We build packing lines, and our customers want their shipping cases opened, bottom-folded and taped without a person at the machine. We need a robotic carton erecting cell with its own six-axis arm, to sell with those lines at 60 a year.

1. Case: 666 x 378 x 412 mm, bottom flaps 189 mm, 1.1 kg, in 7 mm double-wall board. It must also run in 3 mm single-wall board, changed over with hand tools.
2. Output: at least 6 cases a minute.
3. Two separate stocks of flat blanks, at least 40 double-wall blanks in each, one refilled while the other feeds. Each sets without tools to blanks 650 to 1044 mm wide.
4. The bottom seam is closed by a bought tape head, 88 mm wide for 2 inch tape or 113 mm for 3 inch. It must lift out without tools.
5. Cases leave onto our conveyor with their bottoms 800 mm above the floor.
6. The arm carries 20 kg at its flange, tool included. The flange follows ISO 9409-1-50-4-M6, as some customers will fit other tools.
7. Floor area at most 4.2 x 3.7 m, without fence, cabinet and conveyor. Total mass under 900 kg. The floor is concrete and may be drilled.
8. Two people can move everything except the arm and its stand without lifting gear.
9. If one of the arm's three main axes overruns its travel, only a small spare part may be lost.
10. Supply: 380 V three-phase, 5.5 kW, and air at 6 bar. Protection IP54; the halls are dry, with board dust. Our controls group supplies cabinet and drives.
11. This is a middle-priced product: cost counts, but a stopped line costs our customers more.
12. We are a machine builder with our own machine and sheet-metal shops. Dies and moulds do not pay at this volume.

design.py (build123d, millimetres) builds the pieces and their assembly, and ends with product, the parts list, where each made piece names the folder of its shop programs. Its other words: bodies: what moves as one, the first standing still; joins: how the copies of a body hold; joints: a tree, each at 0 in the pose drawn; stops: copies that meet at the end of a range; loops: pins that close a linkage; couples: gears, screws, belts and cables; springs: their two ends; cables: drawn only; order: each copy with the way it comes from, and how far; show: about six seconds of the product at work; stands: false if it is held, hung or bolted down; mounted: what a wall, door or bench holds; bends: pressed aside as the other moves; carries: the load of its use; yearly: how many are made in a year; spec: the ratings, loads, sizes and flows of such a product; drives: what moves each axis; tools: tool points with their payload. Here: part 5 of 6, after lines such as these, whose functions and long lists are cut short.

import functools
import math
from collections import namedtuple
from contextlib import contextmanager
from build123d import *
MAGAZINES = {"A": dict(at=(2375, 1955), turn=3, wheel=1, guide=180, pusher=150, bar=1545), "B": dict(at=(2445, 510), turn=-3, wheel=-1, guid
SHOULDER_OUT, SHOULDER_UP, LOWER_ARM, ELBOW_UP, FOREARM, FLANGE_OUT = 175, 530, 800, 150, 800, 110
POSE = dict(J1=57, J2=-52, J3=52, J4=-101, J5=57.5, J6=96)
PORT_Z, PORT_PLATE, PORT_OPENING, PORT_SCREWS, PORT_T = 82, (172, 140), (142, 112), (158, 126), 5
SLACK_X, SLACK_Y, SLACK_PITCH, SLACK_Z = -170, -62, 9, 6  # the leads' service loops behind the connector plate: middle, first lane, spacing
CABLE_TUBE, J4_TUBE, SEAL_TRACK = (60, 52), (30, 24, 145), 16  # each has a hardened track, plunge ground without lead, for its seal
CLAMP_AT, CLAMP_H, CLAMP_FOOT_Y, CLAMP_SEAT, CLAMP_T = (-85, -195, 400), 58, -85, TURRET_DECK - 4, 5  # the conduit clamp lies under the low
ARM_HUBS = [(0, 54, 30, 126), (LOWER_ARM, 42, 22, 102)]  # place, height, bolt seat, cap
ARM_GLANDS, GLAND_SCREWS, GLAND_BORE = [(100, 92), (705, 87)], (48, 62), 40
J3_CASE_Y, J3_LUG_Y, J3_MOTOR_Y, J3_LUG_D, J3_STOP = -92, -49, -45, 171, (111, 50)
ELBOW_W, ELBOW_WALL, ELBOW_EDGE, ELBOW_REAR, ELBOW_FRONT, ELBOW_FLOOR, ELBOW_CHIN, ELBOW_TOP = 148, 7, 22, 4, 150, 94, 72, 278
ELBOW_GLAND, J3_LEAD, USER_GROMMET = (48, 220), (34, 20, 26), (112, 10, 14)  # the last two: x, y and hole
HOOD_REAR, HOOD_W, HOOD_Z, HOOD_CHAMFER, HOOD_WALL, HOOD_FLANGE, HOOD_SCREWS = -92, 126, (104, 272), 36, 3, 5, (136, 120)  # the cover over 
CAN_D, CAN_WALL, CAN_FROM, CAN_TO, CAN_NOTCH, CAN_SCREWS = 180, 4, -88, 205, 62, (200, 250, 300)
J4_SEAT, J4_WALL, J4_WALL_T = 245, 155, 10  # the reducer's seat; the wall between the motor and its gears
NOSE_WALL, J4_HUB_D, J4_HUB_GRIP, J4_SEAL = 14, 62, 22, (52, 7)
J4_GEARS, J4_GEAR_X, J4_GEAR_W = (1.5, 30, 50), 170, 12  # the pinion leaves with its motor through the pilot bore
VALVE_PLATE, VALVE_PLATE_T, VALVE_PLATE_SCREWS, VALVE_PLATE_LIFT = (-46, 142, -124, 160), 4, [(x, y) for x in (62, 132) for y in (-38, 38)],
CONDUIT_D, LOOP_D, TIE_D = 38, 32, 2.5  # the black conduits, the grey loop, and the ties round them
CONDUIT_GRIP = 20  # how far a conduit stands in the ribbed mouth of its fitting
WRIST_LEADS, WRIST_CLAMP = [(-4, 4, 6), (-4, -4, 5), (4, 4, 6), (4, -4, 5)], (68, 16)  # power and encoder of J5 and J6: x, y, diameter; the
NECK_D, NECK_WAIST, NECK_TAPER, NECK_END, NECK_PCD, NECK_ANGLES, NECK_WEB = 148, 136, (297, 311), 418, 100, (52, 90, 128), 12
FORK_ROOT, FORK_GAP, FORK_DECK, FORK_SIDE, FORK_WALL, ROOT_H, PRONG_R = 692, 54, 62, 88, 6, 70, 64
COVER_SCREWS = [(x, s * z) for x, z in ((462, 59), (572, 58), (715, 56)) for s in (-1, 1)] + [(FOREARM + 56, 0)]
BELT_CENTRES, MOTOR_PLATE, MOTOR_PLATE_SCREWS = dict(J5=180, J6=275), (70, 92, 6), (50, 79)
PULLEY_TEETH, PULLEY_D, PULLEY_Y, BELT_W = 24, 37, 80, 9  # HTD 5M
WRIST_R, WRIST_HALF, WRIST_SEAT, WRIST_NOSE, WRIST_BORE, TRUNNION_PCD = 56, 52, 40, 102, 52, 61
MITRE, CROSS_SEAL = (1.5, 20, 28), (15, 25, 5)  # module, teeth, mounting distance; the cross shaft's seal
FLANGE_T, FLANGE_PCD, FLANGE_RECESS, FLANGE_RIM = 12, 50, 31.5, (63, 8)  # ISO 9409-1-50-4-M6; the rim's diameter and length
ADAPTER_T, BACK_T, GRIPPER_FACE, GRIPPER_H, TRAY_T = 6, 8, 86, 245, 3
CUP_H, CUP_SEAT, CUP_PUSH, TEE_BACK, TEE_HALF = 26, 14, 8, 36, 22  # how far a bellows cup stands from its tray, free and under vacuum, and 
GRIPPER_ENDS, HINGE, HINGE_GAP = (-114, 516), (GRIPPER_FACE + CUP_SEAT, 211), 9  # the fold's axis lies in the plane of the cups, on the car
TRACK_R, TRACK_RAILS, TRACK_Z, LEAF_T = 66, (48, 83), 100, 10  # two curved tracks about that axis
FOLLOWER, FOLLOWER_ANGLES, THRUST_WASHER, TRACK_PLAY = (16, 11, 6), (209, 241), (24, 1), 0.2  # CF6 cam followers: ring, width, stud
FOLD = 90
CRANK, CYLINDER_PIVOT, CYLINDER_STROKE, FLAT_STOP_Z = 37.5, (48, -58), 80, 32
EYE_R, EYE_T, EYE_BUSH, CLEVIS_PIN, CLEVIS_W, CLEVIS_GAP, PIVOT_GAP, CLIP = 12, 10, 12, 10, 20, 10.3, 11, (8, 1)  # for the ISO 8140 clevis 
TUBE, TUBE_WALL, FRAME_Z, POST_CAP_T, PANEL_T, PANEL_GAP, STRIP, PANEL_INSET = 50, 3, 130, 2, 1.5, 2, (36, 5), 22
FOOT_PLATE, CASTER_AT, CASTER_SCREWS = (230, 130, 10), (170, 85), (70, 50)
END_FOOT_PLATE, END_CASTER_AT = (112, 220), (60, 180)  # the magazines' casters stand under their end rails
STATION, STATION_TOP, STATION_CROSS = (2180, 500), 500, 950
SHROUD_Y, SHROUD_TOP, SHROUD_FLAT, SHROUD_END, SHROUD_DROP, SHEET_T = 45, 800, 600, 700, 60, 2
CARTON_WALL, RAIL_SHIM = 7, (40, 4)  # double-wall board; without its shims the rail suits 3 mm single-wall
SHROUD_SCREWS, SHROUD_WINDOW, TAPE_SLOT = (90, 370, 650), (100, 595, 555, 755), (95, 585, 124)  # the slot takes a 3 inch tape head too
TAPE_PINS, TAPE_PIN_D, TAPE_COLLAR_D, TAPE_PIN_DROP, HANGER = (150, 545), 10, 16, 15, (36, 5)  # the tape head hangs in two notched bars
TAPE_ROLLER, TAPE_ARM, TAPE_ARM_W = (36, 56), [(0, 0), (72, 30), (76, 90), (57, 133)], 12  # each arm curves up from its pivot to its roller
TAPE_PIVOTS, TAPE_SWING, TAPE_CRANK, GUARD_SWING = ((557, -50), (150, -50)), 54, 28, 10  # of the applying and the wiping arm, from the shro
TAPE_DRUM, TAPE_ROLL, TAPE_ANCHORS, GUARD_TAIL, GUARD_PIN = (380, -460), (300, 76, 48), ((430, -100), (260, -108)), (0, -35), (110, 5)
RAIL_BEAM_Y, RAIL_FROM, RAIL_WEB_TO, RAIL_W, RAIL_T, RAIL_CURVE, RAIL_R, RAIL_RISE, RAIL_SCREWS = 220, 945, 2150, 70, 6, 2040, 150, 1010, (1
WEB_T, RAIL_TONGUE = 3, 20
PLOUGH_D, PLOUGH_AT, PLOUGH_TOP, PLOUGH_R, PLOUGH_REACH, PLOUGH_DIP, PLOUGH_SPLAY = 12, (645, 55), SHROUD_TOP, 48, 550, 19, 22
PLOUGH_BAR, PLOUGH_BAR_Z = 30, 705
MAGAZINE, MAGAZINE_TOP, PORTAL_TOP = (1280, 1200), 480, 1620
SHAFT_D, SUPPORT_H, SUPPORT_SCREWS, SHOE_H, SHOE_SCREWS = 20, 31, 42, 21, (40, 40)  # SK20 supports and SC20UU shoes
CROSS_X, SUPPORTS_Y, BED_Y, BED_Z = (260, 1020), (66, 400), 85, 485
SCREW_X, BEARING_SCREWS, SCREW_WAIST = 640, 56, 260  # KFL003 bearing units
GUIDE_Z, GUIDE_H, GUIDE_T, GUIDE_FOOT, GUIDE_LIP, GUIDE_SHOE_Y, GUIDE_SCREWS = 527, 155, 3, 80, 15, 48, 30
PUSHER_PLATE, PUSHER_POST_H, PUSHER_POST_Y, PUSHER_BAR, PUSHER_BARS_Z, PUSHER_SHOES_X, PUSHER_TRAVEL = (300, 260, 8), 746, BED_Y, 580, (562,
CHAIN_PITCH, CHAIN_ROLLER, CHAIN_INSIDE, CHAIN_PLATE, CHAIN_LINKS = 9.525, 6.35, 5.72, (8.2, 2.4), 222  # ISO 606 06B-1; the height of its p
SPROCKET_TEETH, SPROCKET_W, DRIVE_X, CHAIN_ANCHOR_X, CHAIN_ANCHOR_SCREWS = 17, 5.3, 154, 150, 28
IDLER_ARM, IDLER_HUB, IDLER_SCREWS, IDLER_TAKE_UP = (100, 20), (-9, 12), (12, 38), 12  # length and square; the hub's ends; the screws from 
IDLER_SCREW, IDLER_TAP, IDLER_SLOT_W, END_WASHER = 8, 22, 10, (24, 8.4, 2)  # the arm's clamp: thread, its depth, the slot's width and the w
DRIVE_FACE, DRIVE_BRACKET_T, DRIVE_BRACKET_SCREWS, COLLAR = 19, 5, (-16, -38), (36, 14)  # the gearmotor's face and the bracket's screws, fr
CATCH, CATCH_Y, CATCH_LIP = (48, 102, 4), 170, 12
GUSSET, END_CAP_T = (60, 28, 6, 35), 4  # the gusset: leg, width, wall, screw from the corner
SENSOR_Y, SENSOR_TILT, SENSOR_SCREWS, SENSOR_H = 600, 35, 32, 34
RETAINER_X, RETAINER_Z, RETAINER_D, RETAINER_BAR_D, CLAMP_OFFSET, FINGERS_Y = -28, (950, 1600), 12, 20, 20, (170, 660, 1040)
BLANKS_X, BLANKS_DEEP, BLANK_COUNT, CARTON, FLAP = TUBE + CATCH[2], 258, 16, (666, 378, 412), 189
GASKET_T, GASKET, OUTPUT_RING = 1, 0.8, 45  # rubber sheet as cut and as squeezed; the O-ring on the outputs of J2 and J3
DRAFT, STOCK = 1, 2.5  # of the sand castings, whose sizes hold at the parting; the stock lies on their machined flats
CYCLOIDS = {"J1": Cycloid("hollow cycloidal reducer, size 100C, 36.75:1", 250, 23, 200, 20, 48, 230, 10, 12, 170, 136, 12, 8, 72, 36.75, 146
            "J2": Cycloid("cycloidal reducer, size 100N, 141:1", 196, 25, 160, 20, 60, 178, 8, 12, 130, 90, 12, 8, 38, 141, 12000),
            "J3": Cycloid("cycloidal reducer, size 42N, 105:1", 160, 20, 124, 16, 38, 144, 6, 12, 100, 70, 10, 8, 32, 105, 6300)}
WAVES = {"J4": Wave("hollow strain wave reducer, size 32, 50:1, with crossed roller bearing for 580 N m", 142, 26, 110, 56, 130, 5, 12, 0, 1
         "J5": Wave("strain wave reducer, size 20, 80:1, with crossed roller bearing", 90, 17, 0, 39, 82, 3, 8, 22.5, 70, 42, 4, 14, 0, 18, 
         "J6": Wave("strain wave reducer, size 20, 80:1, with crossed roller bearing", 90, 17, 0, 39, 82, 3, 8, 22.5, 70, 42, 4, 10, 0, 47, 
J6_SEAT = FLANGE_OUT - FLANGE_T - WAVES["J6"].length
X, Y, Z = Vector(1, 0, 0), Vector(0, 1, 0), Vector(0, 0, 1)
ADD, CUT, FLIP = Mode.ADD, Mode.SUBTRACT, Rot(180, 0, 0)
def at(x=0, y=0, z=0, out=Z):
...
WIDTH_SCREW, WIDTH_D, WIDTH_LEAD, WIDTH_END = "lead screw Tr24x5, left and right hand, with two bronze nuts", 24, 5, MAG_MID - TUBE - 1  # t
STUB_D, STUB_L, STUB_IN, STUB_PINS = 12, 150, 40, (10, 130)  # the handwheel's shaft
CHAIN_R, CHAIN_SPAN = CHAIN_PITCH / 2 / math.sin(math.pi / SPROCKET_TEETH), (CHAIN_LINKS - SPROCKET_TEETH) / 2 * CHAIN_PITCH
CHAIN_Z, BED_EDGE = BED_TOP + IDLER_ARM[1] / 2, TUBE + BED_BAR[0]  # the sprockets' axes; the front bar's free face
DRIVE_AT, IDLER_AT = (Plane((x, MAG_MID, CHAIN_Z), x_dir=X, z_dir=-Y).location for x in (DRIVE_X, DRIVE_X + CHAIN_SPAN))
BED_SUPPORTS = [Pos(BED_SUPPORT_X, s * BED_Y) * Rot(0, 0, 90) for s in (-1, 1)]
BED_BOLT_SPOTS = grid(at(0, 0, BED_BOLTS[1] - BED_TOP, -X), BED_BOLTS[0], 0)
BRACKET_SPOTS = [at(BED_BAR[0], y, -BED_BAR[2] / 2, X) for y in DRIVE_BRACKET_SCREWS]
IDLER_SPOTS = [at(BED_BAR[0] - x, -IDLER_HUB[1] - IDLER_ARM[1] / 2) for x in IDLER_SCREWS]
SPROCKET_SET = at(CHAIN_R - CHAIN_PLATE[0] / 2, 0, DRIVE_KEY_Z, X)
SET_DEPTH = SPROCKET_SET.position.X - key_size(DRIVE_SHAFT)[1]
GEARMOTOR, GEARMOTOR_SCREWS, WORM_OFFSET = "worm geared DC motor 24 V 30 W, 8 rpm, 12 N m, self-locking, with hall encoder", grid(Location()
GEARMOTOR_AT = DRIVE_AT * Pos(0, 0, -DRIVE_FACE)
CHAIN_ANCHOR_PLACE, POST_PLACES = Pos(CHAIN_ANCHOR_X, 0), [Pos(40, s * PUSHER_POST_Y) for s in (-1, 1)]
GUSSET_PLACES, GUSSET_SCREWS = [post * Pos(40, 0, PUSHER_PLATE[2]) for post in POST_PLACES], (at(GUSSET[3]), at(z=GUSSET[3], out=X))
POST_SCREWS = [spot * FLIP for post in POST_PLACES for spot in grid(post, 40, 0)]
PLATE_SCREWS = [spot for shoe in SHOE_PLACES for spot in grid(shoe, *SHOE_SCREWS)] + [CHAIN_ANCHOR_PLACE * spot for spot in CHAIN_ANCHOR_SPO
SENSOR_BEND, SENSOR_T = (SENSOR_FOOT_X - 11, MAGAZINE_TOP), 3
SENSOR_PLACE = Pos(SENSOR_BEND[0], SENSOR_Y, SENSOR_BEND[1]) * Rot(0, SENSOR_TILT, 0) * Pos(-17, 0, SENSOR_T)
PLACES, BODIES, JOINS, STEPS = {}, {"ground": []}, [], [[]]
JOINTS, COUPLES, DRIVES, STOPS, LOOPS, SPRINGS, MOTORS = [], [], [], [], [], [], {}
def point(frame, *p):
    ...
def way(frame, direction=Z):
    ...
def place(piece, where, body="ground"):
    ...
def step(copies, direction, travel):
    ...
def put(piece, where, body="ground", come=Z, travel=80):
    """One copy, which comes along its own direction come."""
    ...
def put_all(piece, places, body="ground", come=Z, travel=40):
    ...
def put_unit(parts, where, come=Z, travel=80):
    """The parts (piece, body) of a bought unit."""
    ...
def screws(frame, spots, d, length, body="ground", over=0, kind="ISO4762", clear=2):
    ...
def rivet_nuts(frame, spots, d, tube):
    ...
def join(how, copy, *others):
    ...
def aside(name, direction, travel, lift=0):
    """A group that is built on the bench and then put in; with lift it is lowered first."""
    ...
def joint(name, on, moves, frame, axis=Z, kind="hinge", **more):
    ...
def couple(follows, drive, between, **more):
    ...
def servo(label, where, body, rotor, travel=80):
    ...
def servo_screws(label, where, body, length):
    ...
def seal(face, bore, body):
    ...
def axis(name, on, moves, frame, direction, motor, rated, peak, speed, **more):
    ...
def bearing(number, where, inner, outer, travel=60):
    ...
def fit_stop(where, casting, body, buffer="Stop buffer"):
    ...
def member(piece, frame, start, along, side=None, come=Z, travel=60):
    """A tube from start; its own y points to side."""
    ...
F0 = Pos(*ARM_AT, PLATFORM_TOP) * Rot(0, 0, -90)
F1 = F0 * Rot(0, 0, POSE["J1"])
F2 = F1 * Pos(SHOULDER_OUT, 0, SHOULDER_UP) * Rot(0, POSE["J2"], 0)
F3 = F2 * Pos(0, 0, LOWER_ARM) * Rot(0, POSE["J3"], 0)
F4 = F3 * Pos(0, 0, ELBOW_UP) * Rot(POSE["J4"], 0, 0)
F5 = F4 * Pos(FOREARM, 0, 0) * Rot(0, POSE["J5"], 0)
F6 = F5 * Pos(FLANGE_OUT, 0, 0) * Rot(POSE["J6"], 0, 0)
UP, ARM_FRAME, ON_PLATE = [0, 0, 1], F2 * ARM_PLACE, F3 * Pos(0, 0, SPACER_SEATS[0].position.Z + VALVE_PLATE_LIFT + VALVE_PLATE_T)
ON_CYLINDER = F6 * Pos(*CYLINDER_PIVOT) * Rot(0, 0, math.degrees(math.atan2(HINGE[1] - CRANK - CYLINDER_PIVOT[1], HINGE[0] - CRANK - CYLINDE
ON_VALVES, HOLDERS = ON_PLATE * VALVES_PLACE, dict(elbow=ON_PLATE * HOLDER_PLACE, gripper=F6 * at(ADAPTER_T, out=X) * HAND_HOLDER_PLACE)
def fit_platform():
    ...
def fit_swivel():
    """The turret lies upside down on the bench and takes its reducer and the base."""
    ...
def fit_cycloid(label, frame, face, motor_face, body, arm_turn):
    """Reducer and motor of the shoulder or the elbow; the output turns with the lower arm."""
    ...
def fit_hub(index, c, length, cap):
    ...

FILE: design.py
def fit_shoulder():
    motor = fit_cycloid("J2", F1, J2_REDUCER, J2_MOTOR, "turret", 90 - POSE["J2"])
    axis("J2", "turret", "lower arm", F2, Y, motor, 1000, 2500, 125)
    for spot in J2_BUFFERS:
        fit_stop(F1 * spot, "Turret-1", "turret")
    put_all("Grease plug", [F1 * spot for spot in TURRET_PLUGS], "turret", travel=15)
    with aside("conduit clamp", UP, 30):
        put("Clamp bracket", F1, "turret")
        put("Conduit clamp", F1 * Pos(*CLAMP_AT), "turret")
        screws(F1 * Pos(*CLAMP_AT), CLAMP_SPOTS, 6, 14, "turret", CLAMP_T)
    screws(F1, CLAMP_SCREWS, 6, 14, "turret", CLAMP_T)
    with aside("lower arm", way(ARM_FRAME), 80):
        put("Lower arm", ARM_FRAME, "lower arm")
        for x, *_ in ARM_HUBS:
            seal(ARM_FRAME * at(x, 0, 0, -Z), OUTPUT_RING, "lower arm")
    fit_hub(0, CYCLOIDS["J2"], 50, "Shoulder cap")


def fit_wrist_lead_clamp(where, body, travel=20):
    """One on each side of J4, so that the leads twist between the two, and not at their plugs."""
    put("Wrist lead clamp", where, body, travel=travel)
    screws(where, grid(Location(), WRIST_CLAMP[0], 0), 4, 20, body, WRIST_CLAMP[1])


def fit_hose_holder(where, body):
    put("Hose holder", where, body, travel=20)
    screws(where, HOLDER_SPOTS, 4, 12, body, 6, clear=40)


def fit_elbow():
    with aside("elbow", way(F3, Y), 60):
        housing = put("Elbow housing", F3, "elbow")
        join("press", housing, put("J4 cable tube", F3 * J4_TUBE_SEAT * FLIP, "elbow", -Z, J4_WALL + J4_TUBE[2]),
             put("Floor grommet", F3 * Pos(0, 0, ELBOW_FLOOR) * Rot(DRAFT, 0, 0) * Pos(*J3_LEAD[:2]), "elbow", travel=20),
             put("Roof grommet", F3 * Pos(0, 0, ELBOW_TOP) * Rot(-DRAFT, 0, 0) * Pos(*USER_GROMMET[:2], -ELBOW_ROOF), "elbow", travel=20))
        for spot in (ELBOW_PLUG, *J4_PLUGS):
            put("Grease plug", F3 * spot, "elbow", travel=15)
        motor = fit_cycloid("J3", F3, J3_REDUCER, J3_MOTOR, "elbow", 90 + POSE["J3"])
        fit_stop(F3 * J3_BUFFER, housing, "elbow", "Elbow buffer")
        with aside("can", way(F3, Y), 300):
            join("weld", put("Elbow can", F3 * CAN_PLACE, "elbow"), put("Can end", F3 * SIDE * Pos(0, 0, 6 - CAN_TO), "elbow", -Z))
        for spot in CAN_SPOTS:
            screws(F3, [spot], 4, 10, "elbow", (CAN_D - J3_LUG_D) / 2, "ISO7380")
    axis("J3", "lower arm", "elbow", F3, Y, motor, 400, 1000, 170)
    fit_hub(1, CYCLOIDS["J3"], 40, "Elbow cap")
    for pad, turn in zip(GLAND_PADS, (180, 0)):
        put("Conduit elbow", ARM_FRAME * pad * Rot(0, 0, turn), "lower arm")
        screws(ARM_FRAME, grid(pad, *GLAND_SCREWS), 5, 14, "lower arm", 6, clear=60)
    put("Conduit gland", F3 * GLAND_FACE, "elbow")
    screws(F3, grid(GLAND_FACE, *GLAND_SCREWS), 5, 14, "elbow", 6)
    where, w, seat = F3 * J4_MOTOR * FLIP * Rot(0, 0, 90), WAVES["J4"], F3 * J4_FACE
    fit_wrist_lead_clamp(F3 * J4_TUBE_SEAT, "elbow", J4_WALL)
    with aside("J4 motor", way(F3, -X), J4_WALL + 40):
        motor = servo("Wrist", where, "elbow", "J4 rotor")
        pinion = put("J4 pinion", hub := where * Pos(0, 0, J4_GEAR_X - J4_WALL + 1), "J4 rotor")
        screws(hub, [at(-13, 0, 14.5, -X)], 4, 6, "J4 rotor", kind="ISO4026")
    servo_screws("Wrist", where, "elbow", 16)
    with aside("J4 reducer", way(seat), 140):
        case, output, generator = put_unit([("J4 reducer case", "elbow"), ("J4 reducer output", "forearm"), ("J4 wave generator", "J4 input")], seat)
        PLACES["J4 reducer output"][0] = F4 * at(J4_SEAT, out=X)
        keyed = Rot(0, 0, 90 + 180 / J4_GEARS[2])
        PLACES["J4 wave generator"][0] = seat * keyed
        gear = put("J4 gear", hub := F3 * at(J4_GEAR_X, 0, ELBOW_UP, X) * keyed, "J4 input", -Z)
        for spot in J4_GEAR_SCREWS:
            screws(hub, [spot], 5, 6, "J4 input", (w.shaft - J4_HUB_D) / 2 + 6, "ISO4026")
        join("press", gear, put("J4 lip seal", hub * at(z=J4_SEAL[1], out=-Z), "J4 input", travel=15))
    screws(seat, wave_screws(Location(), w), w.screw, 35, "elbow", w.thick)
    axis("J4", "elbow", "forearm", F4, X, motor, 63, 190, 410)
    joint("J4 input", "elbow", "J4 input", seat)
    joint("J4 rotor", "elbow", "J4 rotor", where)
    couple("J4 input", "J4", [generator, output], ratio=w.ratio, unit=True)
    couple("J4 rotor", "J4 input", [pinion, gear], ratio=-J4_GEARS[2] / J4_GEARS[1])
    put("Cover gasket", F3 * ELBOW_BACK, "elbow", travel=10)
    put("Elbow cover", F3, "elbow", -X)
    screws(F3, HOOD_SPOTS, 4, 12, "elbow", GASKET + HOOD_FLANGE)
    put_all("Plate spacer", [F3 * spot for spot in SPACER_SEATS], "elbow", travel=15)
    plate = put("Valve plate", under := ON_PLATE * Pos(0, 0, -VALVE_PLATE_T), "elbow")
    screws(F3, SPACER_SEATS, 6, 25, "elbow", VALVE_PLATE_LIFT + VALVE_PLATE_T)
    join("press", plate, put("Plate grommet", under * Pos(*USER_GROMMET[:2]), "elbow", travel=12))
    manifold, _ = put_unit([("Valve manifold", "elbow"), ("Valve coils", "elbow")], ON_VALVES)
    screws(ON_VALVES, VALVE_SCREWS, 4, 35, "elbow", VALVE_BASE)
    join("press", manifold, *put_all("Air plug", [ON_VALVES * outlet(valve, False) for valve in (0, 1)], "elbow", travel=20))  # the ejectors' valves work as 3/2, normally shut
    fit_hose_holder(HOLDERS["elbow"], "elbow")
    for spot in EJECTOR_PLACES:
        put("Ejector", ON_PLATE * spot, "elbow")
        screws(ON_PLATE * spot, EJECTOR_SCREWS, 4, 10, "elbow", 6)


def fit_pulley(where, body, piece="Pulley"):
    wheel = put(piece, where, body, travel=30)
    screws(where, [PULLEY_SCREW], 4, 6, body, 13 - PULLEY_D / 2, "ISO4026")
    return wheel


def fit_mitre_gear(where, body):
    gear = put("Mitre gear", where, body, -Z, 30)
    screws(where, [MITRE_SCREW], 4, 5, body, -1, "ISO4026")
    return gear


def fit_forearm():
    w, driven = WAVES["J4"], {}
    neck = put("Forearm neck", F4 * at(out=X), "forearm")
    screws(F4, ring(at(J4_OUT + NECK_WEB, out=X), w.out_pcd, 8), w.out_screw, 20, "forearm")
    join("press", neck, put("Dowel 6", F4 * at(NECK_END - 10, out=X) * NECK_DOWEL, "forearm", travel=15))
    with aside("fork", way(F4, X), 80):
        forearm = put("Forearm", F4, "forearm")
        fit_wrist_lead_clamp(F4 * FORK_CLAMP, "forearm")
    screws(F4, neck_screws(at(NECK_END + 12, out=X)), 6, 25, "forearm", clear=FOREARM + PRONG_R - NECK_END)
    join("press", forearm, *put_all("Blanking plug", [F4 * spot for spot in FORK_PLUGS], "forearm", travel=FOREARM + PRONG_R - FORK_ROOT + 10))
    w = WAVES["J5"]
    with aside("wrist housing", way(F4, X), 140):
        put("Wrist housing", F5, "wrist")
        for spot in WRIST_PLUGS:
            put("Grease plug", F5 * spot, "wrist", travel=15)
    with aside("J5 reducer", way(F4, Y), 60):
        case, output, generator = put_unit([("J5 reducer case", "forearm"), ("J5 reducer output", "wrist"), ("J5 wave generator", "J5 input")], F4 * at(FOREARM, WRIST_SEAT + w.length, 0, -Y))
        PLACES["J5 reducer output"][0] = F5 * at(0, WRIST_SEAT + w.length, 0, -Y)
        driven["J5"] = fit_pulley(F4 * prong(1, FOREARM, PULLEY_Y), "J5 input")
    screws(F4, wave_screws(prong(1, FOREARM, FORK_DECK + w.thick), w), w.screw, 25, "forearm", clear=30)
    screws(F5, ring(at(0, WRIST_SEAT - 8, 0, -Y), w.out_pcd, 8), w.out_screw, 16, "wrist")
    joint("J5 input", "forearm", "J5 input", F5, Y)
    couple("J5 input", "J5", [generator, output], ratio=w.ratio, unit=True)
    _, outer = bearing(6814, F4 * prong(-1, FOREARM, FORK_DECK), "wrist", "forearm")
    join("press", outer, forearm)
    with aside("trunnion", way(F4, -Y), 90):
        trunnion = put("Trunnion", hub := F5 * SIDE, "wrist")
        join("press", trunnion, put("Cross shaft seal", hub * at(z=CROSS_SEAL_BACK, out=-Z), "wrist", travel=25))
        with aside("cross shaft", way(hub, -Z), 70):
            shaft = put("Cross shaft", keyed := hub * Rot(0, 0, 180 / MITRE[1]), "J6 cross shaft")
            rings = [bearing(6902, hub * Pos(0, 0, TRUNNION_IN), "J6 cross shaft", "wrist", travel=70)]
        rings.append(bearing(6902, hub * Pos(0, 0, PULLEY_Y - 7), "J6 cross shaft", "wrist"))
        for d, z in CROSS_KEYS.items():
            wide, to = key_size(d)
            put(f"Key {wide}", keyed * at(to, 0, z, X) * Rot(0, 0, 90), "J6 cross shaft", travel=6)
        join("press", shaft, *(r[0] for r in rings))
        join("press", trunnion, *(r[1] for r in rings))
        first = fit_mitre_gear(keyed, "J6 cross shaft")
        driven["J6"] = fit_pulley(keyed * Pos(0, 0, PULLEY_Y), "J6 cross shaft")
    screws(hub, ring(at(z=TRUNNION_FLANGE), TRUNNION_PCD, 6), 4, 45, "wrist")
    w, seat = WAVES["J6"], F5 * at(J6_SEAT, out=X)
    with aside("J6 reducer", way(F5, X), 80):
        case, output, generator = put_unit([("J6 reducer case", "wrist"), ("J6 reducer output", "gripper"), ("J6 wave generator", "J6 input")], seat)
        PLACES["J6 reducer output"][0] = F6 * at(J6_SEAT - FLANGE_OUT, out=X)
        second = fit_mitre_gear(F5 * at(out=X), "J6 input")
    screws(seat, wave_screws(Location(), w), w.screw, 25, "wrist", w.thick)
    put("Tool flange", F6 * at(-FLANGE_T, out=X), "gripper")
    screws(F6, ring(at(-5, out=X), w.out_pcd, 8), w.out_screw, 14, "gripper")
    joint("J6 input", "wrist", "J6 input", F5, X)
    joint("J6 cross shaft", "wrist", "J6 cross shaft", F5, -Y)
    couple("J6 input", "J6", [generator, output], ratio=w.ratio, unit=True)
    couple("J6 cross shaft", "J6 input", [first, second], ratio=-1)
    motors = {}
    for label, side in BELT_SIDES.items():
        pad, rotor, kind = F4 * prong(side, FOREARM - BELT_CENTRES[label], FORK_DECK), f"{label} rotor", dict(J5="Wrist", J6="J6")[label]
        with aside(f"{label} motor", way(pad), 170):
            put("Wrist motor plate", pad, "forearm")
            motors[label] = servo(kind, where := pad * Rot(0, 0, 180), "forearm", rotor)
            servo_screws(kind, where, "forearm", 14)
            driver = fit_pulley(where * Pos(0, 0, PULLEY_Y - FORK_DECK), rotor, "Motor pulley")
        STEPS[-1].append({"put": [loop := place(f"{label} belt", F4 * prong(side, FOREARM, PULLEY_Y + 5), "forearm")], "in_place": "threaded"})
        screws(pad, grid(Location(), *MOTOR_PLATE_SCREWS), 5, 14, "forearm", MOTOR_PLATE[2], clear=40)
        joint(rotor, "forearm", rotor, pad)
        couple(rotor, dict(J5="J5 input", J6="J6 cross shaft")[label], [driver, driven[label]], belt=loop)  # the J6 motor also makes up for the turn of J5, which only its drive says
    for side in BELT_SIDES.values():
        put("Prong gasket", F4 * prong(side, 0, FORK_SIDE), "forearm", travel=15)
        put("Prong cover", cover := F4 * prong(side, 0, FORK_SIDE + GASKET), "forearm")
        screws(cover, [Pos(x, z, 8) for x, z in COVER_SCREWS], 4, 16, "forearm", clear=20)
    axis("J5", "forearm", "wrist", F5, Y, motors["J5"], 44, 96, 410)
    axis("J6", "wrist", "gripper", F6, X, motors["J6"], 34, 96, 440, **{"with": "J5"})


def fit_pin(where, body):
    put("Clevis pin", where, body, travel=CLEVIS_GRIP + 10)
    for z in (CLEVIS_GRIP / 2, -CLEVIS_GRIP / 2 - CLIP[1]):
        put("Pin clip", where * Pos(0, 0, z), body, -Y, 14)


def fit_hinge(hinge, s):
    """A leaf, a track, and the two followers that pass through the track into the leaf; s: the upper or the lower one."""
    plate = lambda half: hinge * Pos(0, 0, s * (LEAF_Z[half] + LEAF_T / 2) - LEAF_T / 2)
    studs = [hinge * at(x, y, s * (LEAF_Z[1] + LEAF_T), Z * s) for x, y in FOLLOWERS]
    with aside(f"hinge {s}", way(hinge, X), 60):
        put("Hinge leaf", plate(1), "swing plate")
        put_all("Thrust washer", studs, "swing plate", travel=10)
        track = put("Hinge track", plate(0), "gripper", Z * s, 20)
        followers = put_all("Cam follower", lifted(studs, THRUST_WASHER[1]), "swing plate", travel=30)
        put_all("Lock nut M6", lifted(studs, -LEAF_T - 3.2), "swing plate", -Z, 10)
    return [followers[0], track]


def fit_gripper():
    back, hinge, crank, pivot = F6 * at(ADAPTER_T, out=X), F6 * Pos(*HINGE), F6 * Pos(HINGE[0] - CRANK, HINGE[1] - CRANK), F6 * Pos(*CYLINDER_PIVOT)
    join("press", "Tool flange-1", put("Dowel 6", F6 * at(-6, FLANGE_PCD / 2, 0, X), "gripper"))
    put("Gripper adapter", F6 * at(out=X), "gripper")

    def fit_screws(half, of, body):
        screws(F6, [at(ADAPTER_T, y, z, -X) for y, z in back_screws(half)[of]], 5, 16, body)

    def fit_half(half, body, plate, arm, arm_at):
        put(plate, back, body)
        join("press", put(arm, arm_at * Pos(0, 0, -EYE_T / 2), body, X), put("Pivot bush", arm_at, body, travel=15))
        fit_screws(half, "eye", body)

    with aside("gripper", way(F6, X), 40):
        fit_half(0, "gripper", "Fixed back plate", "Cylinder lug", pivot)
        square, _ = [fit_hinge(hinge, s) for s in (1, -1)]
        fit_screws(0, "hinge", "gripper")
        fit_hose_holder(HOLDERS["gripper"], "gripper")
        with aside("swing half", way(F6, Y), 120):
            fit_half(1, "swing plate", "Swing back plate", "Hinge crank", crank)
            with aside("flat stop", way(back * FLAT_STOP), 16):
                stop = put(standard_screw("ISO4762", 4, 16), back * FLAT_STOP * Pos(0, 0, 5), "swing plate")
                put("Lock nut M4", back * FLAT_STOP, "swing plate", -Z, 16)
        fit_screws(1, "hinge", "swing plate")
    screws(F6, ring(at(BACK_IN, out=X), FLANGE_PCD, 4), 6, 25, "gripper")
    cylinder = put_unit([("Cylinder barrel", "cylinder"), ("Cylinder rod", "cylinder rod")], ON_CYLINDER, -Y)
    fit_pin(pivot, "cylinder")
    fit_pin(crank, "cylinder rod")
    for half, body, tray in ((0, "gripper", "Fixed cup tray"), (1, "swing plate", "Swing cup tray")):
        with aside(tray, way(F6, X), 100):
            put(tray, back, body)
            tees = [back * tee for tee in cup_tees(half)]
            stems = [put_unit([("Cup stem", body), ("Suction cup", body)], spot, travel=40)[0] for spot in lifted(tees, TEE_BACK)]
            put_all("Nut M12", lifted(tees, TEE_BACK - TRAY_T - 6), body, -Z)
            for stem, tee in zip(stems, fitted := put_all("Cup tee", tees, body, -Z, 20)):
                join("press", stem, tee)
            join("press", fitted[-1], put("Air plug", tees[-1] * at(TEE_HALF, out=X), body, travel=16))  # it shuts the end of the line
        for spot in tray_screws(half):
            screws(back, [spot], 4, 10, body, TRAY_T, "ISO7380")
    joint("fold", "gripper", "swing plate", hinge, -Z, range=[0, FOLD])
    STOPS.extend([{"joint": "fold", "at": 0, "between": [stop, "Fixed back plate-1"]}, {"joint": "fold", "at": FOLD, "between": square}])
    joint("cylinder swing", "gripper", "cylinder", pivot)
    joint("cylinder stroke", "cylinder", "cylinder rod", ON_CYLINDER, X, "slide")
    DRIVES.append({"joint": "fold", "by": cylinder, "rated": 15, "peak": 18, "speed": 180})
    LOOPS.append({"between": ["cylinder rod", "swing plate"], "at": point(crank, 0, 0, 0), "axis": way(crank)})


def weld_box(frame, length, width, top, posts, sides, ends, across=False):
    """Corner posts, two rings of rails, foot plates. sides: bottom and top piece; ends: bottom, top at x = 0, top at the far end. across: the foot plates lie along the ends."""
    h, corners, uprights, rails = TUBE / 2, [(x, y) for x in (0, length) for y in (0, width)], {}, {}
    inset = lambda x, y: (abs(x - h), abs(y - h))

    def post(x, y):
        uprights[x, y] = member(posts[bool(x)], frame, (*inset(x, y), FRAME_Z), Z, Y * (-1 if y else 1), X * (1 if x else -1))

    for y in (0, width):
        with aside(f"side {len(PLACES)}-{len(JOINS)}", way(frame, Y), 60):
            post(0, y)
            for z, piece in zip((FRAME_Z + h, top - h), sides):
                start, along = ((length - TUBE, abs(y - h), z), -X) if y and "screw" in piece else ((TUBE, abs(y - h), z), X)
                rails[y, z > FRAME_Z + h] = member(piece, frame, start, along, come=X)
            post(length, y)
            for x in (0, length):
                join("weld", uprights[x, y], rails[y, False], rails[y, True])
    for x in (0, length):
        for z, piece in ((FRAME_Z + h, ends[0]), (top - h, ends[1 + bool(x)])):
            rails["end", x, z > FRAME_Z + h] = member(piece, frame, (abs(x - h), TUBE, z), Y, come=X * (1 if x else -1))
            join("weld", rails["end", x, z > FRAME_Z + h], uprights[x, 0], uprights[x, width])
    for x, y in corners:
        turn = Rot(180 * bool(y), 180 * bool(x), 0)
        plate = step([place("Magazine foot plate" if across else "Foot plate", frame * Pos(x, y, FOOT_Z + FOOT_PLATE[2] / 2) * turn * Pos(0, 0, -FOOT_PLATE[2] / 2))], [0, 0, -1], 40)[0]
        join("weld", plate, uprights[x, y], rails["end", x, False] if across else rails[y, False])
        if "Portal" not in posts[bool(x)]:
            join("weld", uprights[x, y], put("Post cap", frame * Pos(*inset(x, y), top - POST_CAP_T)))
    return uprights, rails


def fit_feet(frame, length, width, across=False):
    spots = lambda a, b: [frame * Pos(x, y) for x in (a, length - a) for y in (b, width - b)]
    for foot in spots(TUBE / 2, TUBE / 2):
        with aside(f"foot {len(PLACES.get('Levelling foot', [])) + 1}", [0, 0, -1], 50):
            put("Levelling foot", foot)
            put("Lock nut M16", foot * Pos(0, 0, FOOT_Z - 14.8), travel=70)
    for spot, turn in zip(spots(*END_CASTER_AT if across else CASTER_AT), (180, 180, 0, 0)):
        caster = spot * Pos(0, 0, FOOT_Z) * Rot(0, 0, turn * across)
        put_unit([("Caster fork", "ground"), ("Caster wheel", "ground")], caster, -Z)  # the feet lift it off the floor; it swivels and rolls only in transport
        for side, clear in ((-1, 80), (1, 2)):  # the wheel trails under the second pair
            screws(caster * FLIP, grid(Pos(side * CASTER_SCREWS[0] / 2, 0), 0, CASTER_SCREWS[1]), 8, 12, over=4, clear=clear)


def weld_strips(bay, width, strip, posts):
    for turn, post in zip((0, 180), posts):
        join("weld", post, put(strip, bay * Rot(0, 0, turn) * Pos(-width / 2, 0, -PANEL_T - STRIP[1])))


def fit_panel(bay, piece, width, high):
    put(piece, bay * Pos(0, 0, -PANEL_T))
    screws(bay, panel_screws(width, high), 5, 8, kind="ISO7380", clear=12)


def bay_at(frame, x, y, z, out):
    """The middle of a panel's face, a little inside the frame; its x runs to the right."""
    return frame * Plane(Vector(x, y, z) - out * 2.5, x_dir=Z.cross(out), z_dir=out).location


def fit_tape_head(head):
    first, second = (head * Pos(*pivot) for pivot in TAPE_PIVOTS)
    frame, arm, guard = parts = [place("Tape head frame", head), place("Applying arm", first, "applying arm"), place("Knife guard", second, "knife guard")]
    parts += [place("Wiping arm", second, "wiping arm"), place("Arm link", head, "arm link"), place("Tape brush", head * Pos(TAPE_PIVOTS[1][0], -9)), place("Tape roll", head * Pos(*TAPE_DRUM)),
              place("Tape roller", first * Pos(*APPLY_ARM[-1]), "applying arm"), place("Tape roller", second * Pos(*TAPE_ARM[-1]), "wiping arm")]
    for (piece, (pin, anchor)), body in zip(TAPE_SPRINGS.items(), ("applying arm", "knife guard")):
        pull = (Vector(pin) - Vector(anchor)).normalized()
        parts.append(spring := place(piece, where := head * Plane(Vector(anchor) + pull * 4, x_dir=Z, z_dir=pull).location))
        SPRINGS.append({"copy": spring, "from": ["ground", point(where, 0, 0, 0)], "to": [body, point(where, 0, 0, math.dist(pin, anchor) - 8)]})
    step(parts, UP, 640)
    joint("tape arms", "ground", "applying arm", first, range=[0, TAPE_SWING])
    joint("arm link", "applying arm", "arm link", head * Pos(*LINK_ENDS[0]))
    joint("wiping arm", "ground", "wiping arm", second)
    joint("knife guard", "ground", "knife guard", second, -Z, range=[0, GUARD_SWING])
    LOOPS.append({"between": ["arm link", "wiping arm"], "at": point(head, *LINK_ENDS[1], 0), "axis": way(head)})
    STOPS.extend({"joint": name, "at": end, "between": [part, frame]} for name, part, swing in (("tape arms", arm, TAPE_SWING), ("knife guard", guard, GUARD_SWING)) for end in (0, swing))
    return frame


def fit_station():
    frame, (length, width), h, z = Location(), STATION, TUBE / 2, (FRAME_Z + STATION_TOP) / 2
    with aside("station", UP, 100):
        posts, rails = weld_box(frame, length, width, STATION_TOP, ["Station post"] * 2, ("Station bottom rail", "Station top rail"), ["Station cross rail"] * 3)
        cross = member("Station cross rail", frame, (STATION_CROSS, TUBE, STATION_TOP - h), Y)
        join("weld", cross, rails[0, True], rails[width, True])
        join("weld", beam := member("Station beam", frame, (STATION_CROSS + h, RAIL_BEAM_Y, STATION_TOP - h), X), cross, rails["end", length, True])
        bays = []
        for y, out in ((0, -Y), (width, Y)):
            mullion = member("Station mullion", frame, (length / 2, abs(y - h), FRAME_Z + TUBE), Z, Y, out)
            join("weld", mullion, rails[y, False], rails[y, True])
            for x, pair in ((TUBE + STATION_BAY / 2, (posts[0, y], mullion)), (length - TUBE - STATION_BAY / 2, (mullion, posts[length, y]))):
                bays.append((bay_at(frame, x, y, z, out), "Station side panel", STATION_BAY, pair[::-1] if y else pair))
        bays += [(bay_at(frame, 0, width / 2, z, -X), "Station end panel", width - 2 * TUBE, (posts[0, width], posts[0, 0])),
                 (bay_at(frame, length, width / 2, z, X), "Station end panel", width - 2 * TUBE, (posts[length, 0], posts[length, width]))]
        for bay, _, wide, pair in bays:
            weld_strips(bay, wide, "Station strip", pair)
        for spots, rail in ((SHROUD_SPOTS[::2], rails[0, True]), (SHROUD_SPOTS[1::2], rails[width, True]), (RAIL_SPOTS, beam)):
            rivet_nuts(frame, spots, 6, rail)
        fit_feet(frame, length, width)
    with aside("shroud", UP, 40):
        shroud = put("Shroud", frame)
        join("weld", shroud, put("Shroud end", at(0, STATION_MID, (STATION_TOP + SHROUD_TOP - SHEET_T) / 2, X), come=-Z),
             put("Shroud ramp", Pos(RAMP_X, STATION_MID, SHROUD_TOP) * Rot(0, RAMP_ANGLE, 0) * Pos(0, 0, -SHEET_T)),
             put("Plough bar", bar := Pos(PLOUGH_AT[0], STATION_MID, PLOUGH_BAR_Z), come=X))
        hangers = put_all("Tape head hanger", [Pos(0, STATION_MID + y, SHROUD_TOP) * SIDE for y in (TAPE_SLOT[2] / 2, HANGER[1] - TAPE_SLOT[2] / 2)], come=Y)
        join("weld", shroud, *hangers)
    screws(frame, SHROUD_SPOTS, 6, 16, over=SHEET_T, kind="ISO7380")
    for s in (-1, 1):
        put("Plough", Pos(PLOUGH_AT[0], STATION_MID + s * PLOUGH_AT[1], PLOUGH_BEND_Z) * Rot(0, 0, s * PLOUGH_SPLAY) * Rot(0, -90, 0), come=X, travel=110)
    screws(bar, PLOUGH_SETS, 8, 10, over=10 - (PLOUGH_BAR - PLOUGH_D) / 2, kind="ISO4026")
    put_all("Rail shim", RAIL_SPOTS, travel=20)
    with aside("flap rail", UP, 40):
        join("weld", put("Rail web", frame), put("Flap rail", frame))
    screws(frame, RAIL_SPOTS, 6, 20, over=RAIL_SHIM[1] + WEB_T)
    join("rests", fit_tape_head(Pos(0, STATION_MID, SHROUD_TOP) * SIDE), *hangers)
    for bay, piece, wide, _ in bays:
        fit_panel(bay, piece, wide, STATION_H)


def magazine_frame(m):
    return Pos(*m["at"]) * Rot(0, 0, m["turn"])

def fit_magazine_frame(tag, frame):
    h, z = TUBE / 2, (FRAME_Z + MAGAZINE_TOP) / 2
    with aside(f"magazine {tag}", UP, 100):
        posts, rails = weld_box(frame, MAG_L, MAG_W, MAGAZINE_TOP, ("Portal post", "Magazine post"), ("Magazine side rail", "Magazine screw rail"), ("Magazine end rail", "Magazine front rail", "Magazine rear rail"), True)
        join("weld", member("Portal beam", frame, (h, 0, PORTAL_TOP - h), Y, -Z), posts[0, 0], posts[0, MAG_W])
        for x in CROSS_X:
            cross = member("Magazine cross tube", frame, (x, CROSS_INSET, CROSS_TOP - h), Y, come=Y, travel=MAG_W)
            join("weld", cross, rails[0, True], rails[MAG_W, True])
            for y, out in ((CROSS_INSET, -Y), (MAG_W - CROSS_INSET, Y)):
                join("weld", cross, put("Post cap", frame * at(x, y, CROSS_TOP - h, out), travel=20))
            join("weld", cross, *put_all("Support pad", [frame * Pos(x, abs(side - y), CROSS_TOP) for side in (0, MAG_W) for y in SUPPORTS_Y]))
        for y in (0, MAG_W):
            join("weld", posts[0, y], *put_all("Retainer lug", [frame * Pos(0, abs(y - h), z) for z in (RETAINER_Z[0], RETAINER_Z[1] - RETAINER_LUG_T)], come=-X))
        bays = [(bay_at(frame, MAG_L / 2, 0, z, -Y), "Magazine side panel", MAG_L, (posts[0, 0], posts[MAG_L, 0])),
                (bay_at(frame, MAG_L / 2, MAG_W, z, Y), "Magazine side panel", MAG_L, (posts[MAG_L, MAG_W], posts[0, MAG_W])),
                (bay_at(frame, MAG_L, MAG_MID, z, X), "Magazine rear panel", MAG_W, (posts[MAG_L, 0], posts[MAG_L, MAG_W])),
                (bay_at(frame, 0, MAG_MID, z, -X), "Magazine front panel", MAG_W, (posts[0, MAG_W], posts[0, 0]))]
        for bay, _, wide, pair in bays:
            weld_strips(bay, wide - 2 * TUBE, "Magazine strip", pair)
        front = rails["end", 0, True]
        join("weld", front, *put_all("Bottom catch", grid(frame * at(TUBE, MAG_MID, STACK_Z + CATCH_LIP - CATCH[1] / 2, X), 2 * CATCH_Y, 0)))
        rivet_nuts(frame * Pos(h, TUBE, MAG_RAIL_Z) * Rot(0, 0, 90), SENSOR_NUTS, 4, front)
        for y, seat in zip((0, MAG_W), BEARING_SEATS):
            rivet_nuts(frame, grid(seat, BEARING_SCREWS, 0), 6, rails[y, True])
        fit_feet(frame, MAG_L, MAG_W, True)
    return bays, posts


def fit_support(shaft, where, come):
    join("clamp", shaft, put("Shaft support", where, come=come, travel=30))
    screws(where, [SUPPORT_PINCH], 5, 20, clear=10)


def fit_width_drive(tag, frame, m):
    """Handwheel, screw and the shafts on which the side guides slide."""
    wheel, guides = f"handwheel {tag}", [(f"right guide {tag}", frame * Pos(0, m["guide"], GUIDE_Z)), (f"left guide {tag}", frame * Pos(MAG_L, MAG_W - m["guide"], GUIDE_Z) * Rot(0, 0, 180))]
    along = frame * Plane((SCREW_X, MAG_MID, MAG_RAIL_Z), x_dir=Z, z_dir=Y * m["wheel"]).location
    seats = [frame * seat for seat in BEARING_SEATS]
    with aside(f"width screw {tag}", UP, 80):
        screw, *nuts = step([place("Width screw", along, wheel), *(place("Width nut", where * Pos(SCREW_X, GUIDE_SHOE_Y), body) for body, where in guides)], UP, 0)
        for seat in seats:
            join("press", screw, put_unit([("Flange bearing housing", "ground"), ("Flange bearing insert", wheel)], seat, -Z, 30)[1])  # a push fit, locked by the insert's own grub screws
    for seat in seats:
        screws(seat, grid(Location(), BEARING_SCREWS, 0), 6, 20, over=7)
    shaft = put("Handwheel shaft", stub := along * Pos(0, 0, WIDTH_END - STUB_IN), wheel, travel=100)
    join("clamp", shaft, put_unit([("Indicator case", "ground"), ("Indicator shaft", wheel)], along * Pos(0, 0, MAG_MID))[1])
    put("Handwheel", stub * Pos(0, 0, STUB_L - 30), wheel)
    join("press", shaft, *(put(pin, stub * at(-length / 2, 0, z, X), wheel, travel=30) for pin, length, z in zip(("Shaft pin", "Wheel pin"), (16, 28), STUB_PINS)))
    for body, where in guides:
        for x in CROSS_X:
            side = where * Pos(x, -m["guide"], -GUIDE_Z)
            supports = [side * Pos(0, y, CROSS_TOP + PAD_T) for y in SUPPORTS_Y]
            with aside(f"shaft of {body} {x}", UP, 80):
                shaft = put("Guide shaft", side * at(0, SUPPORTS_Y[0] - 10, SHAFT_Z, Y))
                put("Guide shoe", where * Pos(x, GUIDE_SHOE_Y), body, -Y, 220)
                for support, come in zip(supports, (-Y, Y)):
                    fit_support(shaft, support, come)
            screws(Location(), [spot for support in supports for spot in grid(support, SUPPORT_SCREWS, 0)], 6, 16, over=10)
    out, inward = TUBE + GUIDE_T + GUIDE_LIP - m["guide"], MAG_MID - PUSHER_BAR / 2 - END_CAP_T - m["guide"]
    joint(wheel, "ground", wheel, frame * Pos(SCREW_X, MAG_MID, MAG_RAIL_Z), Y, range=[360 * mm / WIDTH_LEAD for mm in (out, inward)])
    for (body, where), nut in zip(guides, nuts):
        put("Side guide", where, body, X if "right" in body else -X, MAG_L + 20)
        screws(where, GUIDE_HOLES, 4, 16, body, kind="ISO10642")
        joint(body, "ground", body, where * Pos(SCREW_X, GUIDE_SHOE_Y, SHAFT_Z - GUIDE_Z), Y, "slide")
        couple(body, wheel, [nut, screw], ratio=WIDTH_LEAD / 360, unit=True)


def fit_chain_drive(tag, frame, m, plate):
    """The two bars of the bed, the gearmotor, the idler and the chain between them."""
    body, driver, idler = f"pusher {tag}", f"drive sprocket {tag}", f"idler sprocket {tag}"
    front, rear = frame * Pos(TUBE, MAG_MID, BED_TOP), frame * Pos(MAG_L - TUBE, MAG_MID, BED_TOP) * Rot(0, 0, 180)
    for piece, bar in (("Front bed bar", front), ("Rear bed bar", rear)):
        put(piece, bar, come=X, travel=20)
        put_all("Bolt sleeve", [bar * spot for spot in lifted(BED_BOLT_SPOTS, TUBE_WALL)], travel=TUBE)
        screws(bar, BED_BOLT_SPOTS, 8, 70, over=TUBE, kind="ISO7380")
    with aside(f"gearmotor {tag}", UP, 220):
        put("Gearmotor bracket", frame)
        motor = put_unit([("Gearmotor", "ground"), ("Gearmotor shaft", driver)], frame * GEARMOTOR_AT, -Z)
        screws(frame * GEARMOTOR_AT, GEARMOTOR_SCREWS, 5, 14, over=DRIVE_BRACKET_T)
    screws(front, BRACKET_SPOTS, 6, 20, over=DRIVE_BRACKET_T)
    wheel = put("Drive sprocket", frame * DRIVE_AT, driver, travel=40)
    screws(frame * DRIVE_AT, [SPROCKET_SET], 6, 12, driver, 12 - SET_DEPTH, "ISO4026")
    with aside(f"idler {tag}", UP, 60):
        put("Idler arm", frame * Pos(DRIVE_X + CHAIN_SPAN, MAG_MID + IDLER_HUB[1] + IDLER_ARM[1] / 2, CHAIN_Z))
        _, idle = put_unit([("Idler hub", "ground"), ("Idler sprocket", idler)], frame * IDLER_AT * Rot(0, 0, 180), travel=30)
        screws(frame * IDLER_AT, [Location()], 10, 40, over=-IDLER_HUB[0])
    put_all("End washer", [rear * spot for spot in lifted(IDLER_SPOTS, IDLER_ARM[1])], travel=10)
    screws(rear, IDLER_SPOTS, IDLER_SCREW, 40, over=IDLER_ARM[1] + END_WASHER[2])
    chain = place("Chain", frame * DRIVE_AT)
    STEPS[-1].append({"put": [chain], "in_place": "threaded"})  # round the width screw, and closed by its connecting link
    anchor = put("Chain anchor", plate * CHAIN_ANCHOR_PLACE, body, travel=30)
    joint(driver, "ground", driver, frame * DRIVE_AT)
    joint(idler, "ground", idler, frame * IDLER_AT)
    couple(driver, body, [wheel, anchor], belt=chain, ratio=-360 / (SPROCKET_TEETH * CHAIN_PITCH))
    couple(idler, driver, [idle, wheel], belt=chain)
    DRIVES.append({"joint": body, "by": motor, "rated": 400, "peak": 800, "speed": 20})  # 12 N m on the sprocket's radius of 26 give 460 N, and 8 rpm 21 mm a second
    return front, rear


def fit_pusher(tag, frame, m):
    body, plate = f"pusher {tag}", frame * Pos(m["pusher"], MAG_MID, BED_Z + SHOE_H)
    front, rear = fit_chain_drive(tag, frame, m, plate)
    for s, near, far in zip((-1, 1), BED_SUPPORTS, BED_SUPPORTS[::-1]):
        along, supports = frame * at(0, MAG_MID + s * BED_Y, BED_Z, X), (front * near, rear * far)
        with aside(f"bed rail {tag} {s}", UP, 200):
            rail = put("Bed rail", along * Pos(0, 0, (MAG_L - BED_RAIL_L) / 2))
            shoes = put_all("Pusher shoe", [plate * Pos(x, s * BED_Y) for x in PUSHER_SHOES_X], body, -X, m["pusher"] + 330)
            for end, x, come, shoe in zip(PUSHER_TRAVEL, PUSHER_SHOES_X, (-1, 1), shoes):
                join("clamp", rail, collar := put("Stop collar", along * Pos(0, 0, end + x + come * (25 + COLLAR[1] / 2) - COLLAR[1] / 2), come=Z * come, travel=160))
                STOPS.extend([{"joint": body, "at": end - m["pusher"], "between": [shoe, collar]}] * (s > 0))
            for where in supports:
                fit_support(rail, where, Y)
        screws(Location(), [spot for where in supports for spot in grid(where, SUPPORT_SCREWS, 0)], 6, 25, over=10, clear=60)
    with aside(f"pusher {tag}", UP, 60):
        put("Pusher plate", plate, body)
        posts = put_all("Pusher post", [plate * spot * Pos(0, 0, PUSHER_PLATE[2]) for spot in POST_PLACES], body)
        screws(plate, POST_SCREWS, 8, 25, body, kind="ISO10642")
        for gusset in (plate * spot for spot in GUSSET_PLACES):
            put("Slot nut", gusset * GUSSET_SCREWS[1] * Pos(0, 0, -4.3) * Rot(0, 0, 90), body, X, PUSHER_POST_H)
            put("Post gusset", gusset, body, X)
            for spot, length in zip(GUSSET_SCREWS, (12, 16)):
                screws(gusset, [spot], 6, length, body, GUSSET[2])
        for z in PUSHER_BARS_Z:
            spots = [at(0, s * PUSHER_POST_Y, z - BED_Z - SHOE_H, -X) for s in (-1, 1)]
            put_all("Slot nut", [plate * spot * Pos(0, 0, -4.3) * Rot(0, 0, 90) for spot in spots], body, -X, PUSHER_POST_H)
            bar = put("Pusher bar", start := plate * at(-20, -PUSHER_BAR / 2, z - BED_Z - SHOE_H, Y), body, -X)
            screws(plate, spots, 6, 35, body, 26)
            join("press", bar, *(put("Bar end cap", start * end, body, travel=12) for end in (FLIP, Pos(0, 0, PUSHER_BAR))))
        for post, spot in zip(posts, POST_PLACES):
            join("press", post, put("Post end cap", plate * spot * Pos(0, 0, PUSHER_PLATE[2] + PUSHER_POST_H), body, travel=12))
    screws(plate, PLATE_SCREWS, 6, 18, body, PUSHER_PLATE[2])
    put("Sensor bracket", frame, travel=20)
    screws(frame, grid(at(SENSOR_FOOT_X, SENSOR_Y, MAGAZINE_TOP), 0, SENSOR_SCREWS), 4, 12, over=SENSOR_T, clear=220)
    put("Blank sensor", frame * SENSOR_PLACE, travel=20)
    screws(frame, grid(SENSOR_PLACE, 0, SENSOR_SCREWS), 4, 8, over=3)
    joint(body, "ground", body, plate * CHAIN_ANCHOR_PLACE * Pos(0, 0, -SHOE_H), X, "slide", range=[end - m["pusher"] for end in PUSHER_TRAVEL])


def fit_retainer(tag, frame, m):
    x, z, h = RETAINER_X - CLAMP_OFFSET, m["bar"], TUBE / 2
    clamp = lambda where, come, travel: put_unit([("Cross clamp", "ground"), ("Clamp lever", "ground")], where, come, travel)[0]
    with aside(f"retainer {tag}", way(frame, -X), 120):
        bar = put("Retainer bar", frame * at(x, 2, z, Y))
        for y in FINGERS_Y[::-1]:
            holder = clamp(where := frame * Pos(x, y, z - CLAMP_OFFSET) * Rot(0, 0, 180) * Rot(0, 90, 0), Y, y + 30)
            join("clamp", holder, bar, put("Holdback finger", frame * Pos(BLANKS_X - RETAINER_D / 2 - 24, y, z - CLAMP_OFFSET), come=X, travel=110))
            screws(where, [ROD_PINCH], 6, 25)
        for y, come in ((h, -Y), (MAG_W - h, Y)):
            holder = clamp(where := frame * Pos(RETAINER_X, y, z), come, 50)
            join("clamp", holder, bar, put("Retainer rod", frame * Pos(RETAINER_X, y, RETAINER_Z[0] + RETAINER_LUG_T), come=-Z, travel=200))
            put("Ratchet lever", where * ROD_PINCH, travel=27)
    for z, out in zip(RETAINER_Z, (-Z, Z)):
        screws(frame, [at(RETAINER_X, y, z, out) for y in (h, MAG_W - h)], 6, 16)


def fit_magazine(tag, m):
    frame = magazine_frame(m)
    bays, _ = fit_magazine_frame(tag, frame)
    for bay, piece, wide, _ in bays:
        fit_panel(bay, piece, wide - 2 * TUBE, MAG_H)
    put_all("Panel socket", [bay * spot for spot in SOCKET_SPOTS], travel=20)
    put_all("Nut M12", [bay * spot * Pos(0, 0, -PANEL_T - 6) for spot in SOCKET_SPOTS], come=-Z, travel=15)
    fit_width_drive(tag, frame, m)
    fit_pusher(tag, frame, m)
    fit_retainer(tag, frame, m)


# Cut edges of the pieces that are too large for the tumbler are broken 0.3 by hand before their finish
# The screws of arm and gripper are class 12.9 and set in medium thread locker; machined faces without O-ring or gasket get flange sealant.
# On site the platform is levelled and bolted down through its four hollow feet, by M16 socket screws in floor anchors that hold 10 kN each; J2 at its peak pulls 2 kN on one
fit_platform()
with aside("arm", UP, 40):
    fit_swivel()
for spot in BASE_HOLES:
    put("Washer M16", F0 * spot, travel=10)
    screws(F0, [spot], 16, 40, over=3)
fit_shoulder()
fit_elbow()
fit_forearm()
fit_gripper()
fit_station()
for tag, sizes in MAGAZINES.items():
    fit_magazine(tag, sizes)
stack = magazine_frame(MAGAZINES["B"]) * Pos(BLANKS_X, MAG_MID, STACK_Z)
put("Carton blanks", stack, "blanks", travel=1150)
joint("blanks", "ground", "blanks", stack, kind="slide", range=[0, 1150], loose=True)


# ---------------------------------------------------------------- cables and air lines
CABLES = []
RUBBER, GREY, ORANGE, GREEN, AIR_BLUE = "black rubber", "#74777b plastic", "#d8661e plastic", "#2f7d46 plastic", "#2a9be0 plastic"


def run(body, frame, *rows):
    """Stations (x, y, z, heading) of a cable on one body."""
    return [(body, (frame * Pos(x, y, z)).position, Vector(way(frame, Vector(heading).normalized()))) for x, y, z, heading in rows]


def lane(stations, angle, r):
    """A cable's place in a bundle, r from its middle."""
    side, out = Vector(way(F1, X)), []
    for body, p, heading in stations:
        side = (side - heading * side.dot(heading)).normalized()
        out.append((body, p + side.rotate(Axis((0, 0, 0), heading), angle) * r, heading))
    return out


def cable(d, finish, *runs):
    CABLES.append({"d": d, "finish": finish, "through": [[body, [round(v, 1) for v in p], [round(v, 3) for v in heading]] for stations in runs for body, p, heading in stations]})


def socket(motor, encoder, entry):
    """Where a lead enters a motor's power or encoder socket, heading along entry in the motor's own axes."""
    m, where, body = MOTORS[motor]
    plug = 0.2 * m.side
    middle, half = ((Vector(0.42 * m.side + plug / 2, 0, 6 + plug / 2 - m.stator - m.brake - m.encoder), Vector(0.5, 0.5, 0.5)) if encoder else
                    (Vector(m.side / 2 + 0.35 * plug, 0, 4 + 0.75 * plug - m.stator), Vector(0.35, 0.7, 0.75)))
    return run(body, where, (*(middle - entry * abs(half.dot(entry)) * plug), entry))


def through(body, where, x, y, high):
    """Two stations in a clamp's hole, from its top to its foot."""
    return run(body, where, (x, y, high, -Z), (x, y, 0, -Z))


def tie(finish, d, station, side, tube=0):
    """A cable tie, which rides on its conduit and bends with it; gives the station of the tube that it holds on that side."""
    body, p, heading = station
    where = Plane(p, x_dir=side - heading * side.dot(heading), z_dir=heading).location
    cable(TIE_D, finish, run(body, where, *((*polar((d + TIE_D) / 2 + tube * (angle == 0), angle), 0, polar(1, angle + 90)) for angle in range(-180, 181, 60))))
    return run(body, where, ((d + tube) / 2, 0, 0, Z))[0]


def gripped(stations):
    """A conduit, with its ends inside their fittings."""
    (first, start, leaving), (last, end, arriving) = stations[0], stations[-1]
    return [(first, start - leaving * CONDUIT_GRIP, leaving), *stations, (last, end + arriving * CONDUIT_GRIP, arriving)]


def service_loop(start, k, lead):
    """A lead from the connector plate through the base's clamp. It hangs in lane k between them, so that the plate draws back and the battery can be changed."""
    (x, y, d), halves = lead, []
    for s, side, top in ((-1, *start[1:]), (1, x, PORT_Z - y)):
        r = max(3 * d + 1, 0.3 * (top - SLACK_Z))
        turn = math.degrees(math.acos(1 - (top - SLACK_Z) / (2 * r)))
        bend = [(SLACK_X + r * up, SLACK_Y + k * SLACK_PITCH, SLACK_Z + r * (1 - along), (along, 0, up)) for along, up in (polar(1, s * turn / 3), polar(1, s * turn))]
        halves += [*bend, (2 * bend[-1][0] - SLACK_X, side, top, X)][::s]
    return run("ground", F0, (*start, X), *halves) + through("ground", F0 * ANCHOR_FACE, x, y, BASE_CLAMP[1])
